Pipe fitters cut and thread steel pipe from 1/2 to 8 inch, in workshops and on site. They need a chain pipe vise that bolts to a bench and stops the pipe turning under the die. One person carries it and works it by hand, with no loose tools. The grip must hold when the hand lets go. Long pipe must not tip out when the chain is slack. The tightening handle must make whole turns clear of the bench and of every pipe size.

Fitters also want to lever 1/2 inch pipe to a bend at the vise. Cutting oil, chips and grit will get everywhere, and the vise must come apart for cleaning. It sells against established trade tools, so cost matters as much as strength.

| Target or limit | Value |
|---|---|
| Pipe outside diameter | 21.3 to 219.1 mm |
| Pull on the tightened end of the chain, 200 N hand force, whole turns, every size | at least 5 kN |
| Careless heave on the handle | 250 N, no lasting damage |
| Breaking load of the chain | at least 30 kN |
| Bending 1/2 inch pipe | 250 N at 1 m |
| Height above bench, handle at rest | at most 140 mm |
| Plan size without chain and handle | at most 330 x 290 mm |
| Mass | at most 14 kg |
| Bench fixing | three bolts, M16 or 5/8 inch |
| Volume | 3,000 a year |
| Factory cost, aim | 170 dollars |

## Design

The chain has to go over the pipe, catch on one side and be pulled tight on the other. The pull sizes nearly everything, so I start there.

**Getting 5 kN from one hand**

A screw is the obvious way to turn 200 N into 5 kN and keep it there. I take Tr 18 x 4. Its lead angle is atan(4 / (π x 16)) = 4.5 degrees, and greased steel at a friction of 0.12 holds up to about 7 degrees, so the thread locks itself. The screw must not twist the chain, so the nut turns and the screw only slides, with a cross pin running in two grooves.

At a friction of 0.15, each newton of pull costs 1.9 N mm in the thread and 2.6 N mm under the nut's head, 4.5 together. A 148 mm crank gives 200 x 0.148 = 29.6 N m, hence 6.6 kN. The careless 250 N gives 37 N m. With grease the cost falls to 3.7 N mm, so the worst pull is 37 / 3.7 = 10 kN. Everything in the load path is sized for that.

A two-start thread would tighten faster, but at full lever it gives 5.8 kN dry in place of 6.6, and I need that margin on large pipe.

**Where the screw points**

The chain passes under a roller beside the jaw and then up to the screw. With a horizontal screw, its axis would lie 26 mm above the bench and a 148 mm crank could not turn. Raising the axis above the crank's radius breaks the 140 mm height limit. With a vertical screw, the nut's top would be at 47 + 100 = 147 mm, also too high, and the crank would run into 8 inch pipe. At 45 degrees the nut's top stays below 120 mm. The crank hinges on the nut: it drops to the bench at rest and swings outward to clear the bench and large pipe in whole turns.

The chain turns up to 162 degrees here. Over a fixed shoe, friction of 0.15 would eat about a third of the pull. A 22 mm roller on a 10 mm axle loses about 7 percent. Its load is 2 x 10 x sin 81° = 20 kN, so the roller is case-hardened 16MnCr5 and its axle a bought hardened dowel, pressed into both walls of the arm.

**A chain that can be hooked anywhere**

The fitter must catch the chain at whichever pin suits the pipe. Plain leaf chain has no pin ends to catch, so I make the chain: pitch 22 mm, two inner plates between two outer ones, all 18 x 3 mm. The weakest section is beside the 10 mm holes of the inner plates, 2 x (18 - 10) x 3 = 48 mm². The required 30 kN puts 625 MPa there, so the plates are hardened 42CrMo4.

Thirty-one long pins stand out as 7.5 mm studs, 29 mm over their ends. The nine pins nearest the screw are short, because the tunnel at the roller is only 21 mm wide. Even on the smallest pipe these nine don't reach the hooks. Round 8 inch pipe the chain hooks at the 35th pin, 770 mm from the screw; 40 links leave five to hold it by.

The screw's stroke is 45 mm: one pitch, 19 mm of slack for hooking the smallest pipe, and 4 mm to tighten.

Two hooks in the casting take the studs. Their tips hang 7 mm below the seats, so a taut pin cannot slip off. Behind the seats their back falls away, so that the next pair of studs passes free and the chain pulls straight. Each hook is 8 mm wide and 13 mm thick over the seat. Taken as a bare cantilever it sees 5,000 x 4.5 / 225 = 100 MPa. Grey iron breaks at about 210 MPa, and the side walls help, but it snaps without bending first and would let go a taut chain and its pipe. The base is therefore cast in ductile iron EN-GJS-400-15, which yields at about 250 MPa and bends before it breaks, but is dearer.

**Holding 1/2 to 8 inch in one V**

The V has flanks of 22 degrees. Pipe of 219.1 mm touches 41 mm either side of centre, and the last tooth crest is at 43 mm. The smallest pipe sits on the first crests. Teeth run along the pipe, because the die tries to turn it. Teeth cut in the iron itself could not be replaced when blunt, so the jaw is a separate forging in hardened 42CrMo4. It lies in a V seat that takes the load, with two M6 screws from below to keep it there. It is H-shaped, and the chain rises through the 31 mm gaps.

A saddle about 200 mm behind gives the pipe a second support. It sits just lower than the jaw's V, so that the chain doesn't bend the pipe over it.

**One casting for the rest**

Plate, pedestal, hooks, arm and saddle are one sand casting. At 3,000 a year a pattern pays, and a steel weldment would need jigs, many cuts and the same machining. Cores form the chain's passage, the hooks and a hollow under the jaw, which saves mass and keeps the walls even. The passage's roof follows the top of the arm for the same reason. The shape needs draft, fillets and stock on the foot, jaw seat, spool seats and arm end. An 8 mm drain under the roller lets oil and dirt out, and is too narrow for the 12.4 mm chain.

For bending, two grooved spools stand on the plate, 150 mm apart, and the pipe is levered between them and the pedestal. Two of the bench bolts pass through them, so they need no fixings of their own beyond a light press.

**Making the small pieces**

Screw, nut, roller and spools are turned from bar. The nut is C45 like the screw, greased; bronze would cost more for a slow thread. A hardened ring between nut and arm saves the iron face from wear. The chain needs 120,000 plates of each kind a year, which settles on stamping, with at least 1.3 thicknesses of steel round each hole. Pins are headed, hardened with soft ends, and riveted. The crank is cast steel, its fork cast open and closed on the nut. Axle, locking pin, jaw screws and washers are bought.

**Putting it together**

The spools go into the painted base, then the jaw with its screws, then the roller and axle. The riveted chain is fed short pins first under the roller and out of the arm's mouth, joined to the screw by the loose cross pin, and lowered. Ring and nut follow. A spring pin driven across the arm lies in the nut's groove and keeps the nut in when it is turned back. Last, the crank is closed on the nut. To clean the vise, the spring pin is driven out and the nut unscrewed.

**Check against the brief**

- Pipe 21.3 to 219.1 mm: met; the largest touches at 41 mm, inside the last crests at 43.
- 5 kN from 200 N: missed in one case. On 8 inch pipe the crank must be swung out for whole turns, which cuts its lever to about 102 mm. That gives 4.6 kN dry and 5.5 kN greased. Part turns at full lever give 6.6 kN dry. The crank must be reshaped to keep 5,000 x 4.5 / 200 = 113 mm of lever when swung out; its clearances, and the nut's strength under the 250 N heave, then have to be worked out again, and the dry pull measured, as 113 mm leaves nothing over for friction above 0.15.
- Whole turns clear of bench and pipe: met, with the crank swung out, by about 10 mm at the chain on 8 inch pipe and over 60 mm at the bench; it has no stop or spring to hold it there, and must get one if the hand can't keep it out.
- Grip holds by itself: met by the lead angle, 4.5 degrees against 7.
- Pipe doesn't turn under the die: not shown; the die's torque on each size has to be set against the grip, then tried on oily pipe.
- 250 N heave: to be tested. The studs see about 5,000 x 4 / 41.4 = 480 MPa and should yield near 850 MPa. I estimate that the nut starts to yield locally at 40 N m, against 37, so its stress has to be worked out more closely. Forcing the crank against the inward stop may bring the iron over the locking pin to 0.7 x 210 = 147 MPa, 0.6 of ductile iron's yield.
- Chain 30 kN: to be tested. I expect about 40 kN from the links, but the hooked studs begin to bend at about 18 kN; they must be made thicker unless they prove to carry 30.
- Bending 1/2 inch pipe: to be tested. The spool's waist is only 32 mm across, so a tight bend may flatten the pipe; the spools then need a wider one.
- Height: met, about 130 mm at worst, with the screw fully out.
- Plan: met, 298 x 259 mm at worst, with the screw fully out.
- Mass: met, 11.8 kg.
- Bolts: met, three 17 mm holes.
- Long pipe with the chain slack: missed where the pipe's weight falls outside jaw and saddle; such pipe needs a stand. The trade sells adjustable floor stands separately, so a warning on the base, printed over the paint in baked epoxy ink on the flat between the spools, is to say to keep one under the long end whenever the chain is slack. That doesn't hold the pipe, so the miss stays open.
- Comes apart for cleaning: met, once the spring pin is driven out.
- Cost: not costed; quotes have to be set against the 170 dollars before release. The single iron casting, stamped plates, steel nut and bought pins serve it; ductile iron goes against it.

**Open points**

The model that follows doesn't have these yet:

- More lever on 8 inch pipe: holds up release, unless the buyer accepts 4.6 kN dry.
- A support that keeps long pipe in with the chain slack: likewise, unless the buyer accepts a separate stand.
- The printed warning.

design.py (build123d, millimetres) builds the pieces and their assembly, and ends with product, the parts list, where each made piece names the folder of its shop programs. Its other words: bodies: what moves as one, the first standing still; joins: how the copies of a body hold; joints: a tree, each at 0 in the pose drawn; after: joints that move first; holds_by: the pair that keeps a setting, or hand, or load; stops: copies that meet at the end of a range; couples: gears, screws, belts and cables; order: each copy with the way it comes from, and how far; show: about six seconds of the product at work; stands: false if it is held, hung or bolted down; set: formed after fitting; limp: a chain's hinge; in_place: wound, tied or threaded where it sits; carries: the load of its use; yearly: how many are made in a year; spec: the ratings, loads, sizes and flows of such a product; lead: screwed in along its way.

FILE: design.py
"""Bench chain pipe vise, top screw, for 1/2 to 8 inch pipe. The chain runs in the plane y = 0, and the pipe lies along y."""
import cmath
import functools
import math
from itertools import accumulate, pairwise

from build123d import *


# Jaw: an H-shaped plate, forged to a V
V_APEX, V_SLOPE = 71, 22  # height of the V through the tooth crests, and the slope of its flanks
JAW_T, JAW_WING, JAW_W, JAW_GAP, JAW_BRIDGE, JAW_R, JAW_DRAFT = 13, 57.5, 69, 31, 14.5, 7, 7  # along the seat
TEETH, TOOTH_PITCH, ROOT_W = 13, 3.1, 7
JAW_SCREW_Y, JAW_SCREW_D = 21, 6
JAW_SCREW_L, JAW_SCREW_HOLE, JAW_SCREW_SINK, JAW_SCREW_SINK_D, WASHER_T = 30, 6.6, 42, 14, 1.6  # ISO 4762 M6 and ISO 7089
SLOPE = math.tan(math.radians(V_SLOPE))
SEAT_Z = V_APEX - JAW_T / math.cos(math.radians(V_SLOPE))
SEAT = Plane((0, 0, SEAT_Z)).rotated((0, -V_SLOPE, 0))  # under the right wing
TOOTH_RISE = TOOTH_PITCH * (1 + SLOPE) / 2  # from a root to the next crest, at 45 degrees
ROOTS = [(x, V_APEX + (x + TOOTH_RISE) * SLOPE - TOOTH_RISE) for x in (ROOT_W / 2 + i * TOOTH_PITCH for i in range(TEETH))]
JAW_TOP = ROOTS[-1][1] + TOOTH_RISE

# Chain: riveted leaf chain laced 2 x 2
PITCH, LINK_H, LINK_T, WAIST_R, LINK_PLAY = 22, 18, 3, 20, 0.2
PIN_D, PIN_HOLE, PIN_BODY = 9.8, 10, 2 * (LINK_T + LINK_PLAY)  # the inner plates turn on the body
RIVET_D, RIVET_HOLE, HEAD_D, HEAD_H = 8.9, 9, 10.6, 0.8  # the outer plates are riveted against its shoulders
CHAIN_W = PIN_BODY + 2 * LINK_T
LONG_PIN, STUD_D, PIN_CHAMFER = 29, 7.5, 0.6  # studs: the ends of a long pin, which the hooks take
STUD_ROOT_R = 0.8  # it ends short of the hooks
SHORT_PINS = 9  # they pass the roller and never reach the hooks
FOLD, FORK_FOLD = 131.5, 95  # how far a link turns on the one before, and in the screw's fork

# Roller, screw and nut
ROLLER_X, ROLLER_Z, AXLE_D, AXLE_L, AXLE_C = 84, 47, 10, 40, 2  # the axle, a dowel ISO 8734, ends in the arm's thick walls
AXLE_HOLE = 9.99  # reamed so, the m6 dowel is 0.006 to 0.025 tight, which the iron bears
ROLLER_D, ROLLER_L, ROLLER_BORE, ROLLER_CHAMFER = 22, 19, 10.1, 1
THREAD_D, LEAD, THREAD_ANGLE = 18, 4, 30  # Tr 18 x 4, ISO 2904
SCREW_CORE, SCREW_GROOVE, NUT_BORE, NUT_ROOT, NUT_GROOVE = 13.5, 1.4, 14, 18.5, 1.4  # grooves: width at the root, for 7e and 7H
FORK_D, FORK_SLOT, RELIEF, RELIEF_D = 21, 7, 7, 13.2
FORK_END, FORK_DEPTH, SHOULDER, SCREW_L = 9, 10, 14, 78  # from the screw pin
SCREW_PIN_L = 30  # loose in the fork, and captive between the arm's grooves
SCREW_TURNS, NUT_TURNS, SCREW_CHAMFER, NUT_CHAMFER, CENTRE_DEPTH = 16, 10, 2.5, 2.3, 2.4
NUT_D, NUT_H, FINGER_HOLE, FINGER_DEPTH = 44, 15, 9.5, 8
NECK_D, NECK_L, NECK_GROOVE_R, THRUST_D = 29.8, 18, 3.4, 38  # the head bears on the ring inside THRUST_D
RING_T, RING_BORE, DIMPLE_D, DIMPLE_H, DIMPLE_AT = 2, 30.4, 3, 1.2, 18.5
LOCK_D, LOCK_L, LOCK_WALL, LOCK_CHAMFER, LOCK_SLOT = 6, 30, 1.2, 1.3, 0.72  # spring pin ISO 8752, right through the arm so that a punch drives it out
LOCK_AT, LOCK_OFF = 10.5, 14.3  # it lies along the neck's groove: under the nut's head, and off its axis

# Crank
FORK_L, FORK_HALF, TINE_T, TINE_W, FINGER_D, FINGER_TIP, FORK_BLEND = 50, 27, 9, 12, 8.4, 16.5, 8
CRANK_L, ELBOW_D, ELBOW_R, BALL_D, BALL_AT = 148, 12, 12, 31, 36
SHANK = [(48, 9, 21), (58, 13, 20), (70, 14, 15), (90, 13.5, 13.5), (112, 12.8, 12.8), (CRANK_L - ELBOW_R, ELBOW_D, ELBOW_D)]  # x, thickness, width
CRANK_TURN, CRANK_LEAN = 30, 27.9

# Bending spools
SPOOL_X, SPOOL_Y, SPOOL_Z, SPOOL_D, SPOOL_H = 75, 90, 24, 39, 30
SPOOL_WAIST, SPOOL_GROOVE_R = 32, 16
SPIGOT_D, SPIGOT_L, SPIGOT_PRESS, SPOT_D = 24, 10, 0.02, 41  # a light press before plating, which the iron bears

# Base; outlines are corners (x, y or z, radius)
STOCK, DRAFT, PLATE_T, RIM_R, BLEND_R, SMALL_R, CORE_R = 2.5, 6, 25.5, 4.5, 6, 3, 2
BOLT_Y, BOLT_HOLE, BOLT_SINK = 176, 17, 18.5  # base and spools: ISO 273 fine, for M16 or 5/8 inch bench bolts on washers
PLATE = [(-76, -12, 10), (116, -12, 10), (116, 16, 12), (94, 47, 30), (115, 119.5, 29), (24, 122.5, 42), (39.5, 209, 9),
         (-39.5, 209, 9), (-24, 122.5, 42), (-124, 119.5, 28), (-82, 54, 30)]
BLOCK_L, BLOCK_W, BLOCK_R, BLOCK_EDGE_R = 158, 87, 33, 4
BLOCK_TOP = [(-90, 18, 0), (-56, 82.5, 8), (0, 60, 12), (56, 82.5, 8), (90, 34, 0), (90, 100, 0), (-90, 100, 0)]
REST = [(205, -STOCK, 82, 22, 9), (201.5, 90, 69, 10, 4.5)]  # y, z, width, thickness, corner radius
SADDLE_R, SADDLE_Z = 15, V_APEX - 1  # just under every size of pipe, so that the chain bends none
BOSS_W, BOSS_Y, BOSS_Z, BOSS_R = 17, 35, ROLLER_Z + 9, 7
ARM_SLOPE, ARM_L = 45, 83
ARM_ROOT = [(50, -34, 71, 40, 6), (66, -34, 71, 40, 6), (82, -34, 71, 40, 6), (98, -30, 72, 40, 5.5), (114, -12, 80, 41, 3.5)]  # x, bottom, top, width, fullness
ARM_TUBE = [(130, 43, 2.1), *[(x, NUT_D, 2) for x in range(140, 181, 8)]]  # x, diameter, fullness
CHANNEL_W, TUNNEL_W, SLOT_W = 32, 21, 16
TUNNEL_SIDE = [(0, CHANNEL_W / 2, 0), (56, CHANNEL_W / 2, 20), (73, TUNNEL_W / 2, 20), (140, TUNNEL_W / 2, 0)]
# The tunnel's roof follows the top of the arm into the bore, so that the wall over it is even
TUNNEL = [(15, 90, 0), (15, 62, 0), (61, 15, 20), (100, 15, 16), (119, 34, 0), (135, 74, 0), (118, 71, 20), (99, 60, 30), (81, 60, 2), (96, 90, 0)]
# The hooks' back falls away behind the seat, so that the studs next to the hooked ones clear it on the smallest pipe
HOOKS = [(-15, 90, 0), (-15, 62, 0), (-22, 54.5, 8), (-43, 47, 8), (-53, 54.5, 12), (-68, 54.5, 12), (-70.5, 34.5, 3), (-63, 34.5, 2.5), (-62.3, 41.5, 4), (-53.5, 41.5, 4), (-52, -12, 0), (-95, -12, 0), (-95, 90, 0)]
SLOT = [(-95, -12, 0), (-47, -12, 0), (-46, 30, 14), (-24, 60, 0), (-95, 60, 0)]
HOLLOW = [(2, -STOCK, 86, 66, 14), (0, JAW_SCREW_SINK - 2, 32, 62, 12)]  # under the jaw: x, z, length, width, corner radius
DRAIN_W, DRAIN = 8, [(80, 24, 0), (80, -12, 0), (135, -12, 0), (135, 6, 0), (96, 6, 3), (96, 24, 0)]  # narrower than the chain
ARM_BORE, BORE_AT, GROOVE_W, GROOVE_H = 24, -3, 32, 11.5
PIN_LOW, PIN_AT = 8, 26  # the screw pin along the arm: at its inward stop, and as drawn
SOCKET_D, SOCKET_L, DIMPLE_HOLE, DIMPLE_DEPTH = 30, 17, 3.4, 2
CATCH = complex(-58, 37.6)  # where a chain pin sits in the hooks

BEND_R = (ROLLER_D + LINK_H) / 2 + 1
ARM = Plane(Vector(ROLLER_X, 0, ROLLER_Z) + Vector(0, 0, -BEND_R).rotate(Axis.Y, -ARM_SLOPE), x_dir=(0, 1, 0), z_dir=Vector(1, 0, 0).rotate(Axis.Y, -ARM_SLOPE))
FOOT = Plane.XY.offset(-STOCK)
NUT_AT = ARM_L + RING_T
LOCK = ARM.location * Location((0, -LOCK_OFF, NUT_AT - LOCK_AT), (0, 90, -90))  # the pin's slot faces the arm's end, in the line of the load
DRAW = [PIN_LOW - PIN_AT, NUT_AT - NECK_L - SHOULDER - PIN_AT]
SCREW_START = SHOULDER + LEAD  # where each thread groove starts, so that the two mesh as drawn
NUT_START = (PIN_AT + SCREW_START - NUT_AT + NECK_L + LEAD * (0.5 - CRANK_TURN / 360)) % LEAD - NECK_L - LEAD
SPOOLS = [(-SPOOL_X, SPOOL_Y), (SPOOL_X, SPOOL_Y)]
JAW_SCREWS = [(0, -JAW_SCREW_Y), (0, JAW_SCREW_Y)]
UP = (Align.CENTER, Align.CENTER, Align.MIN)

# The slack chain: the heading of each link
SLACK = [234, 203, 172, 134, 135, 128, 151, 216, 220, 183,
         210, *[180] * 6, 184, 231, 243, 360,
         *[425.5, 294.5] * 9, 425.5]  # the rest of the length that 8 inch pipe needs, and five links to hold it by
SHOW_PIN, SHOW_TURNS = 29, 6
SWUNG_OUT = 62  # the crank then passes the chain on 8 inch pipe


def rounded(corners):
    """A face from corners (x, y, radius)."""
    points, arcs = [Vector(c[:2]) for c in corners], []
    for before, at, after, (*_, radius) in zip(points[-1:] + points, points, points[1:] + points, corners):
        come, go = (at - before).normalized(), (after - at).normalized()
        reach = radius * math.tan(math.radians(come.get_angle(go)) / 2)
        arcs.append((at - come * reach, come, at + go * reach))
    bends = [Edge.make_tangent_arc(*arc) for arc in arcs if arc[0] != arc[2]]
    return Face(Wire(bends + [Edge.make_line(a[2], b[0]) for a, b in pairwise(arcs + arcs[:1])]))


def oval(x, bottom, top, width, fullness):
    """A section across x: fullness 2 is an ellipse, 6 nearly a rectangle."""
    rays = [cmath.rect(1, math.radians(a)) for a in range(0, 181, 15)]
    rim = [ray / (abs(ray.real) ** fullness + abs(ray.imag) ** fullness) ** (1 / fullness) for ray in rays]
    halves = [Edge.make_spline([(x, side * p.real * width / 2, (top + bottom + side * p.imag * (top - bottom)) / 2) for p in rim],
                               [(0, 0, way * side * (top - bottom) / 8) for way in (1, -1)], parameters=list(range(len(rim))), scale=False) for side in (1, -1)]
    return Face(Wire(halves))


def creases(part, where):
    """The edges at which two faces meet at an angle, and whose middles lie where asked."""
    sides = {}
    for face in part.faces():
        for edge in face.edges():
            sides.setdefault(edge, []).append(face.normal_at(edge @ 0.5))
    return [edge for edge, normals in sides.items() if where(edge @ 0.5) and normals[0].get_angle(normals[-1]) > 3]


def make_plate():
    with BuildPart() as plate:
        with BuildSketch(FOOT):
            add(rounded(PLATE))
        extrude(amount=PLATE_T + STOCK, taper=DRAFT)
        fillet(plate.faces().sort_by(Axis.Z)[-1].edges(), RIM_R)
    return plate.part


def make_rest():
    """The saddle behind the jaw; it has the jaw's V."""
    with BuildPart() as rest:
        for y, z, *section in REST:
            with BuildSketch(Plane((0, y, z))):
                RectangleRounded(*section)
        loft()
        with BuildSketch(Plane.XZ):
            add(rounded([(-60, SADDLE_Z + 60 * SLOPE, 0), (0, SADDLE_Z, SADDLE_R), (60, SADDLE_Z + 60 * SLOPE, 0)]))
        extrude(amount=250, both=True, mode=Mode.SUBTRACT)
        fillet(creases(rest.part, lambda p: p.Z > SEAT_Z), SMALL_R)
    return rest.part


def make_arm():
    rise, rows = math.radians(ARM_SLOPE), list(ARM_ROOT)
    for x, d, fullness in ARM_TUBE:
        z, half = ARM.origin.Z + (x - ARM.origin.X) * math.tan(rise), d / 2 / math.cos(rise)
        rows.append((x, z - half, z + half, d, fullness))
    with BuildPart() as arm:
        loft([oval(*row) for row in rows])
        split(bisect_by=ARM.offset(ARM_L + STOCK), keep=Keep.BOTTOM)
        split(bisect_by=FOOT)
    return arm.part


def make_boss():
    """It stands behind the roller's axle."""
    with BuildPart() as boss:
        with BuildSketch(Plane((ROLLER_X, 0, PLATE_T - 1))):
            SlotOverall(2 * BOSS_Y, BOSS_W, rotation=90)
        extrude(amount=BOSS_Z - PLATE_T + 1, taper=2)
        fillet(boss.faces().sort_by(Axis.Z)[-1].edges(), BOSS_R)
        split(bisect_by=Plane.XZ, keep=Keep.BOTTOM)
    return boss.part


@functools.cache
def make_body():
    """The outside of the base as cast, with stock on the foot, the jaw seat and the arm's end."""
    with BuildPart() as body:
        with BuildSketch(FOOT):
            RectangleRounded(BLOCK_L, BLOCK_W, BLOCK_R)
        extrude(amount=JAW_TOP, taper=DRAFT)
        with BuildSketch(Plane.XZ):
            add(rounded(BLOCK_TOP))
        extrude(amount=BLOCK_W, both=True, mode=Mode.SUBTRACT)
        fillet(creases(body.part, lambda p: p.Z > 0), BLOCK_EDGE_R)
        for feature, blend in ((make_arm(), BLEND_R), (make_plate(), BLEND_R), (make_rest(), SMALL_R), (make_boss(), SMALL_R)):
            add(feature)
            fillet(creases(body.part, lambda p: p.Z > 0 and p.X < ARM_TUBE[0][0] - 5), blend)
    return body.part


def make_passage():
    """The chain's way from the jaw, under the roller and up the arm."""
    with BuildPart() as passage:
        with BuildSketch(Plane.XZ):
            add(rounded(TUNNEL))
        extrude(amount=CHANNEL_W, both=True)
        with BuildSketch():
            add(rounded([(x, -y, r) for x, y, r in TUNNEL_SIDE] + TUNNEL_SIDE[::-1]))
        extrude(amount=100, mode=Mode.INTERSECT)
        fillet(creases(passage.part, lambda p: abs(p.Y) > 5 and p.X > 16 and p.Z < 80), CORE_R)
        with BuildPart() as drain:  # oil and dirt leave under the arm
            with BuildSketch(Plane.XZ):
                add(rounded(DRAIN))
            extrude(amount=DRAIN_W / 2, both=True)
            fillet(creases(drain.part, lambda p: abs(p.Y) > 1 and 0 < p.Z < 20), CORE_R)
        with BuildSketch(ARM.offset(BORE_AT)):
            Circle(ARM_BORE / 2)
        extrude(amount=ARM_L + 10 - BORE_AT)
        with BuildSketch(ARM.offset(PIN_LOW - PIN_D / 2)):  # the screw pin's grooves, which end in shoulders
            RectangleRounded(GROOVE_W, GROOVE_H, 1.5)
        extrude(amount=ARM_L + 2)
    return passage.part


def make_catch():
    """The room round the two hooks, and the slot between them."""
    with BuildPart() as catch:
        with BuildSketch(Plane.XZ):
            add(rounded(HOOKS))
        extrude(amount=CHANNEL_W / 2, both=True)
        fillet(creases(catch.part, lambda p: abs(p.Y) > 5 and p.X > -78 and 0 < p.Z < 60), CORE_R)
        with BuildPart() as slot:
            with BuildSketch(Plane.XZ):
                add(rounded(SLOT))
            extrude(amount=SLOT_W / 2, both=True)
            fillet(creases(slot.part, lambda p: abs(p.Y) > 5 and p.X > -55 and -10 < p.Z < 58), CORE_R)
    return catch.part


def make_hollow():
    """The room that keeps the walls under the jaw even, and takes the heads of its screws."""
    with BuildPart() as hollow:
        for x, z, *section in HOLLOW:
            with BuildSketch(Plane((x, 0, z))):
                RectangleRounded(*section)
        loft()
        fillet(hollow.faces().sort_by(Axis.Z)[-1].edges(), SMALL_R)
    return hollow.part


def make_base():
    with BuildPart() as base:
        add(make_body())
        add([make_passage(), make_catch(), make_hollow()], mode=Mode.SUBTRACT)
        split(bisect_by=Plane.XY)
        with BuildSketch(Plane.XZ):  # jaw seat
            Polygon((0, SEAT_Z), (70, SEAT_Z + 70 * SLOPE), (-70, SEAT_Z + 70 * SLOPE), align=None)
        extrude(amount=BLOCK_W, both=True, mode=Mode.SUBTRACT)
        with Locations(Plane.YX), Locations([(y, x) for x, y in JAW_SCREWS]):
            CounterBoreHole(JAW_SCREW_HOLE / 2, JAW_SCREW_SINK_D / 2, JAW_SCREW_SINK)
        with Locations((0, BOLT_Y, PLATE_T)):
            CounterSinkHole(BOLT_HOLE / 2, BOLT_SINK / 2, counter_sink_angle=90)
        with Locations([(x, y, SPOOL_Z) for x, y in SPOOLS]):
            CounterBoreHole(BOLT_HOLE / 2, SPIGOT_D / 2, SPIGOT_L + 2)
            Cylinder(SPOT_D / 2, 5, align=UP, mode=Mode.SUBTRACT)
        with Locations(Plane((ROLLER_X, 0, ROLLER_Z), z_dir=(0, 1, 0))):
            Cylinder(AXLE_HOLE / 2, 2 * BOSS_Y + 10, mode=Mode.SUBTRACT)
        with Locations(ARM.offset(ARM_L)):
            Cylinder(NUT_D, 10, align=UP, mode=Mode.SUBTRACT)
            Hole(SOCKET_D / 2, SOCKET_L)
            with Locations((0, DIMPLE_AT)):
                Hole(DIMPLE_HOLE / 2, DIMPLE_DEPTH)
        with Locations(LOCK):
            Cylinder(LOCK_D / 2, NUT_D, mode=Mode.SUBTRACT)
    return base.part


def make_jaw_forging(under=0, over=4):
    """Both wings and the bridge, from under the seat to over the crests."""
    with BuildPart() as forging:
        with BuildSketch(SEAT.offset(-under)):
            grow = under * math.tan(math.radians(JAW_DRAFT))
            half = [(-5, JAW_W / 2 + grow, 0), (JAW_WING + grow, JAW_W / 2 + grow, JAW_R + grow), (JAW_WING + grow, JAW_GAP / 2 - grow, JAW_R + grow), (JAW_BRIDGE + grow, JAW_GAP / 2 - grow, JAW_R - grow)]
            add(rounded([(x, -y, r) for x, y, r in half] + half[::-1]))
        extrude(amount=under + JAW_T + over, taper=JAW_DRAFT)
        split(bisect_by=Plane.YZ)
        mirror(about=Plane.YZ)
    return forging.part


def make_jaw():
    with BuildPart() as jaw:
        add(make_jaw_forging())
        with BuildSketch(Plane.XZ):
            half = [p for x, z in ROOTS for p in ((x, z), (x + TOOTH_RISE, z + TOOTH_RISE))] + [(60, JAW_TOP), (60, 110)]
            Polygon(half + [(-x, z) for x, z in half[::-1]], align=None)
        extrude(amount=JAW_W, both=True, mode=Mode.SUBTRACT)
        with Locations([(x, y, JAW_TOP) for x, y in JAW_SCREWS]):
            Hole(JAW_SCREW_D / 2)
    return jaw.part


def make_link_plate(hole):
    waist_y = math.sqrt((WAIST_R + LINK_H / 2) ** 2 - (PITCH / 2) ** 2)
    with BuildPart() as plate:
        with BuildSketch():
            Polygon((0, 0), (PITCH / 2, -waist_y), (PITCH, 0), (PITCH / 2, waist_y), align=None)
            with Locations((PITCH / 2, waist_y), (PITCH / 2, -waist_y)):
                Circle(WAIST_R, mode=Mode.SUBTRACT)
            with Locations((0, 0), (PITCH, 0)):
                Circle(LINK_H / 2)
                Circle(hole / 2, mode=Mode.SUBTRACT)
        extrude(amount=LINK_T)
    return plate.part


def make_inner_plate():
    return make_link_plate(PIN_HOLE)


def make_outer_plate():
    return make_link_plate(RIVET_HOLE)


def make_short_pin():
    """A shouldered pin, riveted at both ends."""
    with BuildPart() as pin:
        with Locations((0, 0, CHAIN_W / 2)):
            Cylinder(HEAD_D / 2, HEAD_H, align=UP)
        chamfer(pin.edges().sort_by(Axis.Z)[-1], HEAD_H / 2)
        mirror(about=Plane.XY)
        Cylinder(RIVET_D / 2, CHAIN_W)
        Cylinder(PIN_D / 2, PIN_BODY)
    return pin.part


def make_long_pin():
    """The same with two studs; a hollow punch forms the heads round them, and its mouth the radius at their roots."""
    with BuildPart() as pin:
        Cylinder(STUD_D / 2, LONG_PIN)
        chamfer(pin.edges().filter_by(GeomType.CIRCLE), PIN_CHAMFER)
        add(make_short_pin())
        fillet(pin.edges(Select.NEW), STUD_ROOT_R)
    return pin.part


def make_screw_pin():
    with BuildPart() as pin:
        Cylinder(PIN_D / 2, SCREW_PIN_L)
        chamfer(pin.edges().filter_by(GeomType.CIRCLE), PIN_CHAMFER)
    return pin.part


def thread_groove(root, crest, width, start, turns):
    """The turns of a right-handed trapezoidal groove; the first starts on +x at z = start."""
    beyond = crest + math.copysign(0.3, crest - root)
    mouth = width / 2 + abs(beyond - root) * math.tan(math.radians(THREAD_ANGLE / 2))
    section = Plane.XZ * rounded([(root, -width / 2, 0), (beyond, -mouth, 0), (beyond, mouth, 0), (root, width / 2, 0)])
    turn = Solid.sweep(section, Edge.make_helix(LEAD, LEAD, root), is_frenet=True)
    return [Pos(0, 0, start + i * LEAD) * turn for i in range(turns)]


def make_screw():
    with BuildPart() as screw:
        with BuildSketch(Plane.XZ):
            fork, neck, crest, run = FORK_D / 2, RELIEF_D / 2, THREAD_D / 2, SHOULDER + RELIEF
            Polygon((0, -FORK_END), (fork - 1, -FORK_END), (fork, 1 - FORK_END), (fork, SHOULDER), (neck, SHOULDER), (neck, run), (crest, run + crest - neck),
                    (crest, SCREW_L - SCREW_CHAMFER), (crest - SCREW_CHAMFER, SCREW_L),
                    (CENTRE_DEPTH * math.tan(math.radians(30)), SCREW_L), (0, SCREW_L - CENTRE_DEPTH), align=None)  # the centre hole in its tip
        revolve(axis=Axis.Z)
        for turn in thread_groove(SCREW_CORE / 2, crest, SCREW_GROOVE, SCREW_START, SCREW_TURNS):
            add(turn, mode=Mode.SUBTRACT)
        with Locations((0, 0, -FORK_END)):
            Box(FORK_SLOT, 2 * FORK_D, FORK_END + FORK_DEPTH, align=UP, mode=Mode.SUBTRACT)
        Cylinder(PIN_HOLE / 2, 2 * FORK_D, rotation=(0, 90, 0), mode=Mode.SUBTRACT)
    return screw.part

def make_nut():
    with BuildPart() as nut:
        with BuildSketch(Plane.XZ):
            bore, neck, head = NUT_BORE / 2, NECK_D / 2, NUT_D / 2
            Polygon((bore, NUT_CHAMFER - NECK_L), (bore + NUT_CHAMFER, -NECK_L), (neck - 1, -NECK_L), (neck, 1 - NECK_L), (neck, 0), (THRUST_D / 2, 0), (head, 0.5), (head, NUT_H - 1), (head - 1, NUT_H),
                    (bore + NUT_CHAMFER, NUT_H), (bore, NUT_H - NUT_CHAMFER), align=None)
            with Locations((LOCK_OFF + 1, -LOCK_AT)):
                SlotCenterToCenter(2, 2 * NECK_GROOVE_R, mode=Mode.SUBTRACT)
        revolve(axis=Axis.Z)
        for turn in thread_groove(NUT_ROOT / 2, bore, NUT_GROOVE, NUT_START, NUT_TURNS):
            add(turn, mode=Mode.SUBTRACT)
        with Locations([Plane((0, side * head, NUT_H / 2), z_dir=(0, side, 0)) for side in (1, -1)]):
            Hole(FINGER_HOLE / 2, FINGER_DEPTH)
    return nut.part


def make_ring():
    with BuildPart() as ring:
        Cylinder(NUT_D / 2, RING_T, align=UP)
        Hole(RING_BORE / 2)
        with Locations((0, DIMPLE_AT, RING_T)):  # half-sheared dimple
            Cylinder(DIMPLE_D / 2, DIMPLE_H, align=UP)
        with Locations((0, DIMPLE_AT, 0)):
            Cylinder(DIMPLE_D / 2, DIMPLE_H, align=UP, mode=Mode.SUBTRACT)
    return ring.part

def make_crank(spread=0):
    """It swings about z. The fork is cast open by spread a side, and closed on the nut."""
    tips, half = spread * FORK_HALF / FORK_L, FORK_HALF + spread
    with BuildPart() as finger:
        Cylinder(TINE_W / 2 + 0.3, TINE_T + 0.4)
        fillet(finger.edges().filter_by(GeomType.CIRCLE), 3.5)
        Cylinder(FINGER_D / 2, FORK_HALF - FINGER_TIP, align=(Align.CENTER, Align.CENTER, Align.MAX))
    with BuildPart() as crank:
        with BuildLine(Plane.XZ) as fork:
            EllipticalCenterArc((tips, 0), FORK_L - tips, half, start_angle=-90, arc_size=180)
        with BuildSketch(Plane(fork.line @ 0, x_dir=(0, 1, 0), z_dir=fork.line % 0)):
            Ellipse(TINE_W / 2, TINE_T / 2)
        sweep()
        for side in (0, 180):
            add(Rot(side, 0, 0) * Pos(tips, 0, half) * finger.part)
        for x, thickness, width in SHANK:
            with BuildSketch(Plane.YZ.offset(x)):
                Ellipse(width / 2, thickness / 2, rotation=90)
        loft()
        fillet(creases(crank.part, lambda p: abs(p.X - FORK_L) < 10), FORK_BLEND)
        with BuildSketch(Plane.YZ.offset(CRANK_L - ELBOW_R)):  # elbow
            Circle(ELBOW_D / 2)
        revolve(axis=Axis((CRANK_L - ELBOW_R, ELBOW_R, 0), (0, 0, 1)), revolution_arc=90)
        with BuildSketch(Plane((CRANK_L, 0, 0))):  # pear-shaped knob
            with BuildLine():
                flank = Vector(0, BALL_AT) + Vector(BALL_D / 2, 0).rotate(Axis.Z, -30)
                TangentArc((0, BALL_AT + BALL_D / 2), flank, tangent=(1, 0))
                Spline(flank, (ELBOW_D / 2, ELBOW_R), tangents=[Vector(0, -1).rotate(Axis.Z, -30), (0, -1)])
                Polyline((ELBOW_D / 2, ELBOW_R), (0, ELBOW_R), (0, BALL_AT + BALL_D / 2))
            make_face()
        revolve(axis=Axis((CRANK_L, 0, 0), (0, 1, 0)))
    return crank.part


def make_spool():
    with BuildPart() as spool:
        with BuildSketch(Plane.XZ):
            bore, spigot, rim = BOLT_HOLE / 2, (SPIGOT_D + SPIGOT_PRESS) / 2, SPOOL_D / 2
            Polygon((bore, -SPIGOT_L), (spigot - 0.5, -SPIGOT_L), (spigot, 1.5 - SPIGOT_L), (spigot, 0), (rim, 0), (rim, SPOOL_H - 1), (rim - 1, SPOOL_H), (bore, SPOOL_H), align=None)
            with Locations((SPOOL_WAIST / 2 + SPOOL_GROOVE_R, SPOOL_H / 2)):
                Circle(SPOOL_GROOVE_R, mode=Mode.SUBTRACT)
        revolve(axis=Axis.Z)
    return spool.part


def make_roller():
    with BuildPart() as roller:
        Cylinder(ROLLER_D / 2, ROLLER_L)
        chamfer(roller.edges().filter_by(GeomType.CIRCLE), ROLLER_CHAMFER)
        Hole(ROLLER_BORE / 2)
    return roller.part


def make_roller_axle():
    with BuildPart() as pin:
        with Locations((0, 0, AXLE_C)):
            Cylinder(AXLE_D / 2, AXLE_L - AXLE_C, align=UP)
        fillet(pin.edges().sort_by(Axis.Z)[-1], 0.08 * AXLE_D)  # the end that is struck
        Cone(AXLE_D / 2 - AXLE_C * math.tan(math.radians(15)), AXLE_D / 2, AXLE_C, align=UP)  # the lead
    return pin.part


def make_locking_pin():
    with BuildPart() as pin:
        with Locations((0, 0, -LOCK_L / 2)):
            Cylinder(LOCK_D / 2, LOCK_L)
            chamfer(pin.edges().filter_by(GeomType.CIRCLE), LOCK_CHAMFER, 0.5 * LOCK_WALL)
            Cylinder(LOCK_D / 2 - LOCK_WALL, LOCK_L, mode=Mode.SUBTRACT)
        with Locations((0, -LOCK_D / 2, -LOCK_L / 2)):
            Box(LOCK_SLOT, LOCK_D, LOCK_L, mode=Mode.SUBTRACT)
    return pin.part


def make_jaw_screw():
    with BuildPart() as screw:
        Cylinder(5, 6, align=UP)
        Cylinder(JAW_SCREW_D / 2, JAW_SCREW_L, align=(Align.CENTER, Align.CENTER, Align.MAX))
        with BuildSketch(Plane.XY.offset(6)):
            RegularPolygon(2.5, 6, major_radius=False)
        extrude(amount=-3.3, mode=Mode.SUBTRACT)
    return screw.part


def make_washer():
    with BuildPart() as washer:
        Cylinder(6, WASHER_T, align=UP)
        Hole(3.2)
    return washer.part


def way(heading, length):
    return cmath.rect(length, math.radians(heading))


def on_arm(along):
    """A point of the screw's axis, as x + iz."""
    point = ARM.offset(along).origin
    return complex(point.X, point.Z)


def loop(draw, radius, end):
    """The pins of the chain, led under the roller and over a circle that lies in the V, through end and on."""
    roller, centre = complex(ROLLER_X, ROLLER_Z), 1j * (V_APEX + (radius - LINK_H / 2) / math.cos(math.radians(V_SLOPE)))
    up = round(math.degrees(cmath.phase(centre - roller) - math.asin((radius + BEND_R) / abs(centre - roller))))
    down = round(math.degrees(cmath.phase(end - centre) + math.asin(radius / abs(end - centre)))) % 360
    track = [on_arm(PIN_AT + draw), *(roller + way(h + 90, BEND_R) for h in range(180 + ARM_SLOPE, up, -1)),
             *(centre + way(h - 90, radius) for h in range(up, down)), end, end + way(down, len(SLACK) * PITCH)]
    pins = track[:1]
    for a, b in pairwise(track):
        while abs(b - pins[-1]) > PITCH:
            along = (b - a) / abs(b - a)
            last = (pins[-1] - a) / along
            pins.append(a + along * (last.real + math.sqrt(PITCH ** 2 - last.imag ** 2)))
    return pins


def hooked(turns, spot, heading, tail_z=10):
    end, small, large = spot - way(heading, PITCH), 60, 130
    for _ in range(25):
        radius = (small + large) / 2
        pins = loop(turns * LEAD, radius, end)[:SHOW_PIN]
        small, large = (radius, large) if pins[-1].imag < end.imag else (small, radius)
    return [math.degrees(cmath.phase(b - a)) % 360 for a, b in pairwise(pins)] + [heading] + [180 + math.degrees(math.asin((spot.imag - tail_z) / PITCH / 2))] * 2


def lifted(turn):
    return SLACK[:9] + [95] * 9 + [210] * 3 + [heading - turn for heading in SLACK[21:]]


def bent(headings):
    turned = [0] + [new - old for new, old in zip(headings + [180] * len(SLACK), SLACK)]
    return {f"link {i}": b - a for i, (a, b) in enumerate(pairwise(turned), 1)}


PINS = list(accumulate((way(h, PITCH) for h in SLACK), initial=on_arm(PIN_AT)))
LINKS = [Pos(p.real, 0, p.imag) * Rot(90, 0, h) for p, h in zip(PINS, SLACK)]
NUT = ARM.location * Pos(0, 0, NUT_AT) * Rot(0, 0, -CRANK_TURN)
CRANK = NUT * Pos(0, 0, NUT_H / 2) * Rot(90, 0, -CRANK_LEAN)
OVER = hooked(0, complex(-100, 55), 260, 45)
ODD = range(1, len(SLACK), 2)
PIN_NAMES = [f"Short pin-{i}" if i <= SHORT_PINS else f"Long pin-{i - SHORT_PINS}" for i in range(1, len(PINS))]

if __name__ == "__main__":
    inner, outer, short, long, spool, jaw_screw, washer = make_inner_plate(), make_outer_plate(), make_short_pin(), make_long_pin(), make_spool(), make_jaw_screw(), make_washer()
    pins = [Location((p.real, 0, p.imag), (90, 0, 0)) for p in PINS]
    assembly = Compound(children=[
        Location() * make_base(),  # Base-1
        Location() * make_jaw(),  # Jaw-1
        *[Location((x, y, JAW_SCREW_SINK - WASHER_T), (180, 0, 0)) * jaw_screw for x, y in JAW_SCREWS],  # Jaw screw
        *[Pos(x, y, JAW_SCREW_SINK - WASHER_T) * washer for x, y in JAW_SCREWS],  # Washer
        *[Pos(x, y, SPOOL_Z) * spool for x, y in SPOOLS],  # Bending spool
        Location((ROLLER_X, 0, ROLLER_Z), (90, 0, 0)) * make_roller(),  # Roller-1
        Location((ROLLER_X, AXLE_L / 2, ROLLER_Z), (90, 0, 0)) * make_roller_axle(),  # Roller axle-1
        ARM.location * Pos(0, 0, PIN_AT) * make_screw(),  # Chain screw-1
        pins[0] * make_screw_pin(),  # Screw pin-1
        ARM.location * Location((0, 0, NUT_AT), (0, 180, 0)) * make_ring(),  # Friction ring-1
        NUT * make_nut(),  # Swivel nut-1
        LOCK * Pos(0, 0, LOCK_L / 2) * make_locking_pin(),  # Locking pin-1
        CRANK * make_crank(),  # Crank-1
        *[link * Pos(0, 0, z) * inner for link in LINKS[0::2] for z in (-LINK_T, 0)],  # Inner plate
        *[link * Pos(0, 0, z) * outer for link in LINKS[1::2] for z in (-CHAIN_W / 2, PIN_BODY / 2)],  # Outer plate
        *[place * short for place in pins[1:SHORT_PINS + 1]],  # Short pin
        *[place * long for place in pins[SHORT_PINS + 1:]],  # Long pin
    ])

product = {
    "name": "Bench chain pipe vise",
    "yearly": 3000,
    "pieces": {
        "Base": {"folder": "base", "material": "ductile cast iron EN-GJS-400-15", "finish": "#2f4fb4 paint"},
        "Jaw": {"folder": "jaw", "material": "alloy steel 42CrMo4", "finish": "steel"},
        "Bending spool": {"folder": "spool", "material": "free-cutting steel 11SMnPb30", "finish": "zinc steel"},
        "Roller": {"folder": "roller", "material": "case-hardening steel 16MnCr5", "finish": "blackened steel"},
        "Chain screw": {"folder": "screw", "material": "steel C45", "finish": "zinc steel"},
        "Screw pin": {"folder": "screw_pin", "material": "alloy steel 42CrMo4", "finish": "blackened steel"},
        "Friction ring": {"folder": "ring", "material": "steel C45", "finish": "blackened steel"},
        "Swivel nut": {"folder": "nut", "material": "steel C45", "finish": "zinc steel"},
        "Crank": {"folder": "crank", "material": "cast steel", "finish": "black paint", "set": True},
        "Inner plate": {"folder": "inner_plate", "material": "alloy steel 42CrMo4", "finish": "blackened steel"},
        "Outer plate": {"folder": "outer_plate", "material": "alloy steel 42CrMo4", "finish": "blackened steel"},
        "Short pin": {"folder": "short_pin", "material": "case-hardening steel 16MnCr5", "finish": "blackened steel", "set": True},
        "Long pin": {"folder": "long_pin", "material": "case-hardening steel 16MnCr5", "finish": "blackened steel", "set": True},
        "Jaw screw": {"bought": "ISO4762 M6x30"},
        "Washer": {"bought": "ISO7089 M6"},
        "Locking pin": {"bought": "slotted spring pin ISO 8752 6 x 30, heavy duty, 26.04 kN", "material": "spring steel", "finish": "oiled spring steel", "grams": 4},
        "Roller axle": {"bought": "hardened dowel pin 10 m6 x 40, steel, ISO 8734", "material": "hardened steel, 60 HRC", "finish": "ground steel", "grams": 25},
    },
    "bodies": {
        "frame": ["Base-1"], "nut": ["Swivel nut-1"], "crank": ["Crank-1"], "roller": ["Roller-1"], "link 0": ["Chain screw-1", "Screw pin-1"],
        **{f"link {i}": [f"Inner plate-{i}", f"Inner plate-{i + 1}"] for i in ODD},
        **{f"link {i + 1}": [f"Outer plate-{i}", f"Outer plate-{i + 1}", *PIN_NAMES[i - 1:i + 1]] for i in ODD},
    },
    "joins": [
        *[[name, "Base-1", "press"] for name in ("Bending spool-1", "Bending spool-2", "Roller axle-1", "Locking pin-1")],
        *[[pin, f"Outer plate-{k}", "stake"] for i in ODD for pin in PIN_NAMES[i - 1:i + 1] for k in (i, i + 1)],
    ],
    "joints": [
        {"name": "crank", "type": "hinge", "on": "frame", "moves": "nut", "at": NUT.position, "axis": -ARM.z_dir, "range": [360 * end / LEAD for end in DRAW], "after": {"swing": SWUNG_OUT},
         "holds_by": ["Chain screw-1", "Swivel nut-1"]},  # under the chain's pull the thread locks itself; slack, the crank falls to the bench
        {"name": "swing", "type": "hinge", "on": "nut", "moves": "crank", "at": CRANK.position, "axis": CRANK.z_axis.direction, "range": [0, 255],
         "holds_by": "hand"},  # the bench stops it at 0; past a bench's edge it falls on to the base
        {"name": "draw", "type": "slide", "on": "frame", "moves": "link 0", "at": ARM.origin, "axis": ARM.z_dir, "range": DRAW},  # a pitch, 19 of slack to hook the smallest pipe, and 4 to tighten
        {"name": "roller", "type": "hinge", "on": "frame", "moves": "roller", "at": [ROLLER_X, 0, ROLLER_Z], "axis": [0, 1, 0]},
        *[{"name": f"link {i + 1}", "type": "hinge", "on": f"link {i}", "moves": f"link {i + 1}", "at": [p.real, 0, p.imag], "axis": [0, -1, 0],
           "range": [a - b + side * (FOLD if i else FORK_FOLD) for side in (-1, 1)], "limp": True} for i, (p, (a, b)) in enumerate(zip(PINS, pairwise([180 + ARM_SLOPE] + SLACK)))],
    ],
    "couples": [{"follows": "draw", "drive": "crank", "ratio": LEAD / 360, "between": ["Chain screw-1", "Swivel nut-1"]}],
    "stops": [{"joint": "draw", "at": DRAW[0], "between": ["Screw pin-1", "Base-1"]}, {"joint": "draw", "at": DRAW[1], "between": ["Chain screw-1", "Swivel nut-1"]}],
    "order": [
        {"put": ["Base-1"]},
        {"put": ["Bending spool-1", "Bending spool-2"], "from": [0, 0, 1], "travel": 20},
        {"put": ["Jaw-1"], "from": [0, 0, 1], "travel": 40},
        {"put": ["Washer-1", "Washer-2"], "from": [0, 0, -1], "travel": 20},
        {"put": ["Jaw screw-1", "Jaw screw-2"], "from": [0, 0, -1], "travel": 80},
        {"put": ["Roller-1"], "path": [[-24, 0, 0], [0, 0, 70]]},
        {"put": ["Roller axle-1"], "from": [0, -1, 0], "travel": 80},
        {"group": "chain", "steps": [
            {"put": ["Outer plate-1"]},
            *[{"put": [name], "from": [0, -1, 0], "travel": 35} for i in ODD for name in
              (f"Outer plate-{i}", *PIN_NAMES[i - 1:i + 1], f"Inner plate-{i}", f"Inner plate-{i + 1}") if name != "Outer plate-1"],
            *[{"put": [f"Outer plate-{i + 1}"], "from": [0, -1, 0], "travel": 35} for i in ODD]]},
        {"put": ["@chain"], "in_place": "threaded"},  # short pins first, under the roller and up to the arm's mouth
        {"group": "screw", "steps": [{"put": ["Chain screw-1"]}, {"put": ["Screw pin-1"], "from": [0, -1, 0], "travel": 35}]},
        {"put": ["@screw"], "from": ARM.z_dir, "travel": ARM_L},  # pinned to the end link at the mouth, and lowered with it
        {"put": ["Friction ring-1"], "from": ARM.z_dir, "travel": 20},
        {"put": ["Swivel nut-1"], "from": ARM.z_dir, "travel": 40, "lead": LEAD, "at": NUT.position},
        {"put": ["Locking pin-1"], "from": [0, -1, 0], "travel": 40},
        {"put": ["Crank-1"], "from": CRANK.x_axis.direction, "travel": 40},
    ],
    "carries": [{"on": ["Jaw-1"], "newtons": 1000}],  # a length of 8 inch pipe
    "spec": {
        "size": [None, 254, 127], "grams": 17400,
        "work": [{"drive": "crank", "by": "arm", "out": "draw", "travel": DRAW[1] - DRAW[0], "newtons": 5000}],
        "loads": [{"joint": "crank", "newton_metres": 37}, {"on": "Jaw-1", "newtons": 18000, "way": [0, 0, -1]}],  # 250 N on the knob
    },
    "stands": True,
    "show": [
        *[{"move": {"swing": SWUNG_OUT, **bent(headings)}, "seconds": 0.8} for headings in (lifted(90), lifted(180), OVER)],
        *[{"move": bent(hooked(0, spot, heading)), "seconds": 0.25} for spot, heading in
          ((CATCH - 20 - 10j, 285), (CATCH - 8 - 10j, 302), (CATCH - 7j, 312), (CATCH, 300), (CATCH, 287))],
        *[{"move": {"crank": 180 * half, **bent(hooked(half / 2, CATCH, 287))}, "seconds": 0.3, "steady": True} for half in range(1, 2 * SHOW_TURNS + 1)],
    ],
}
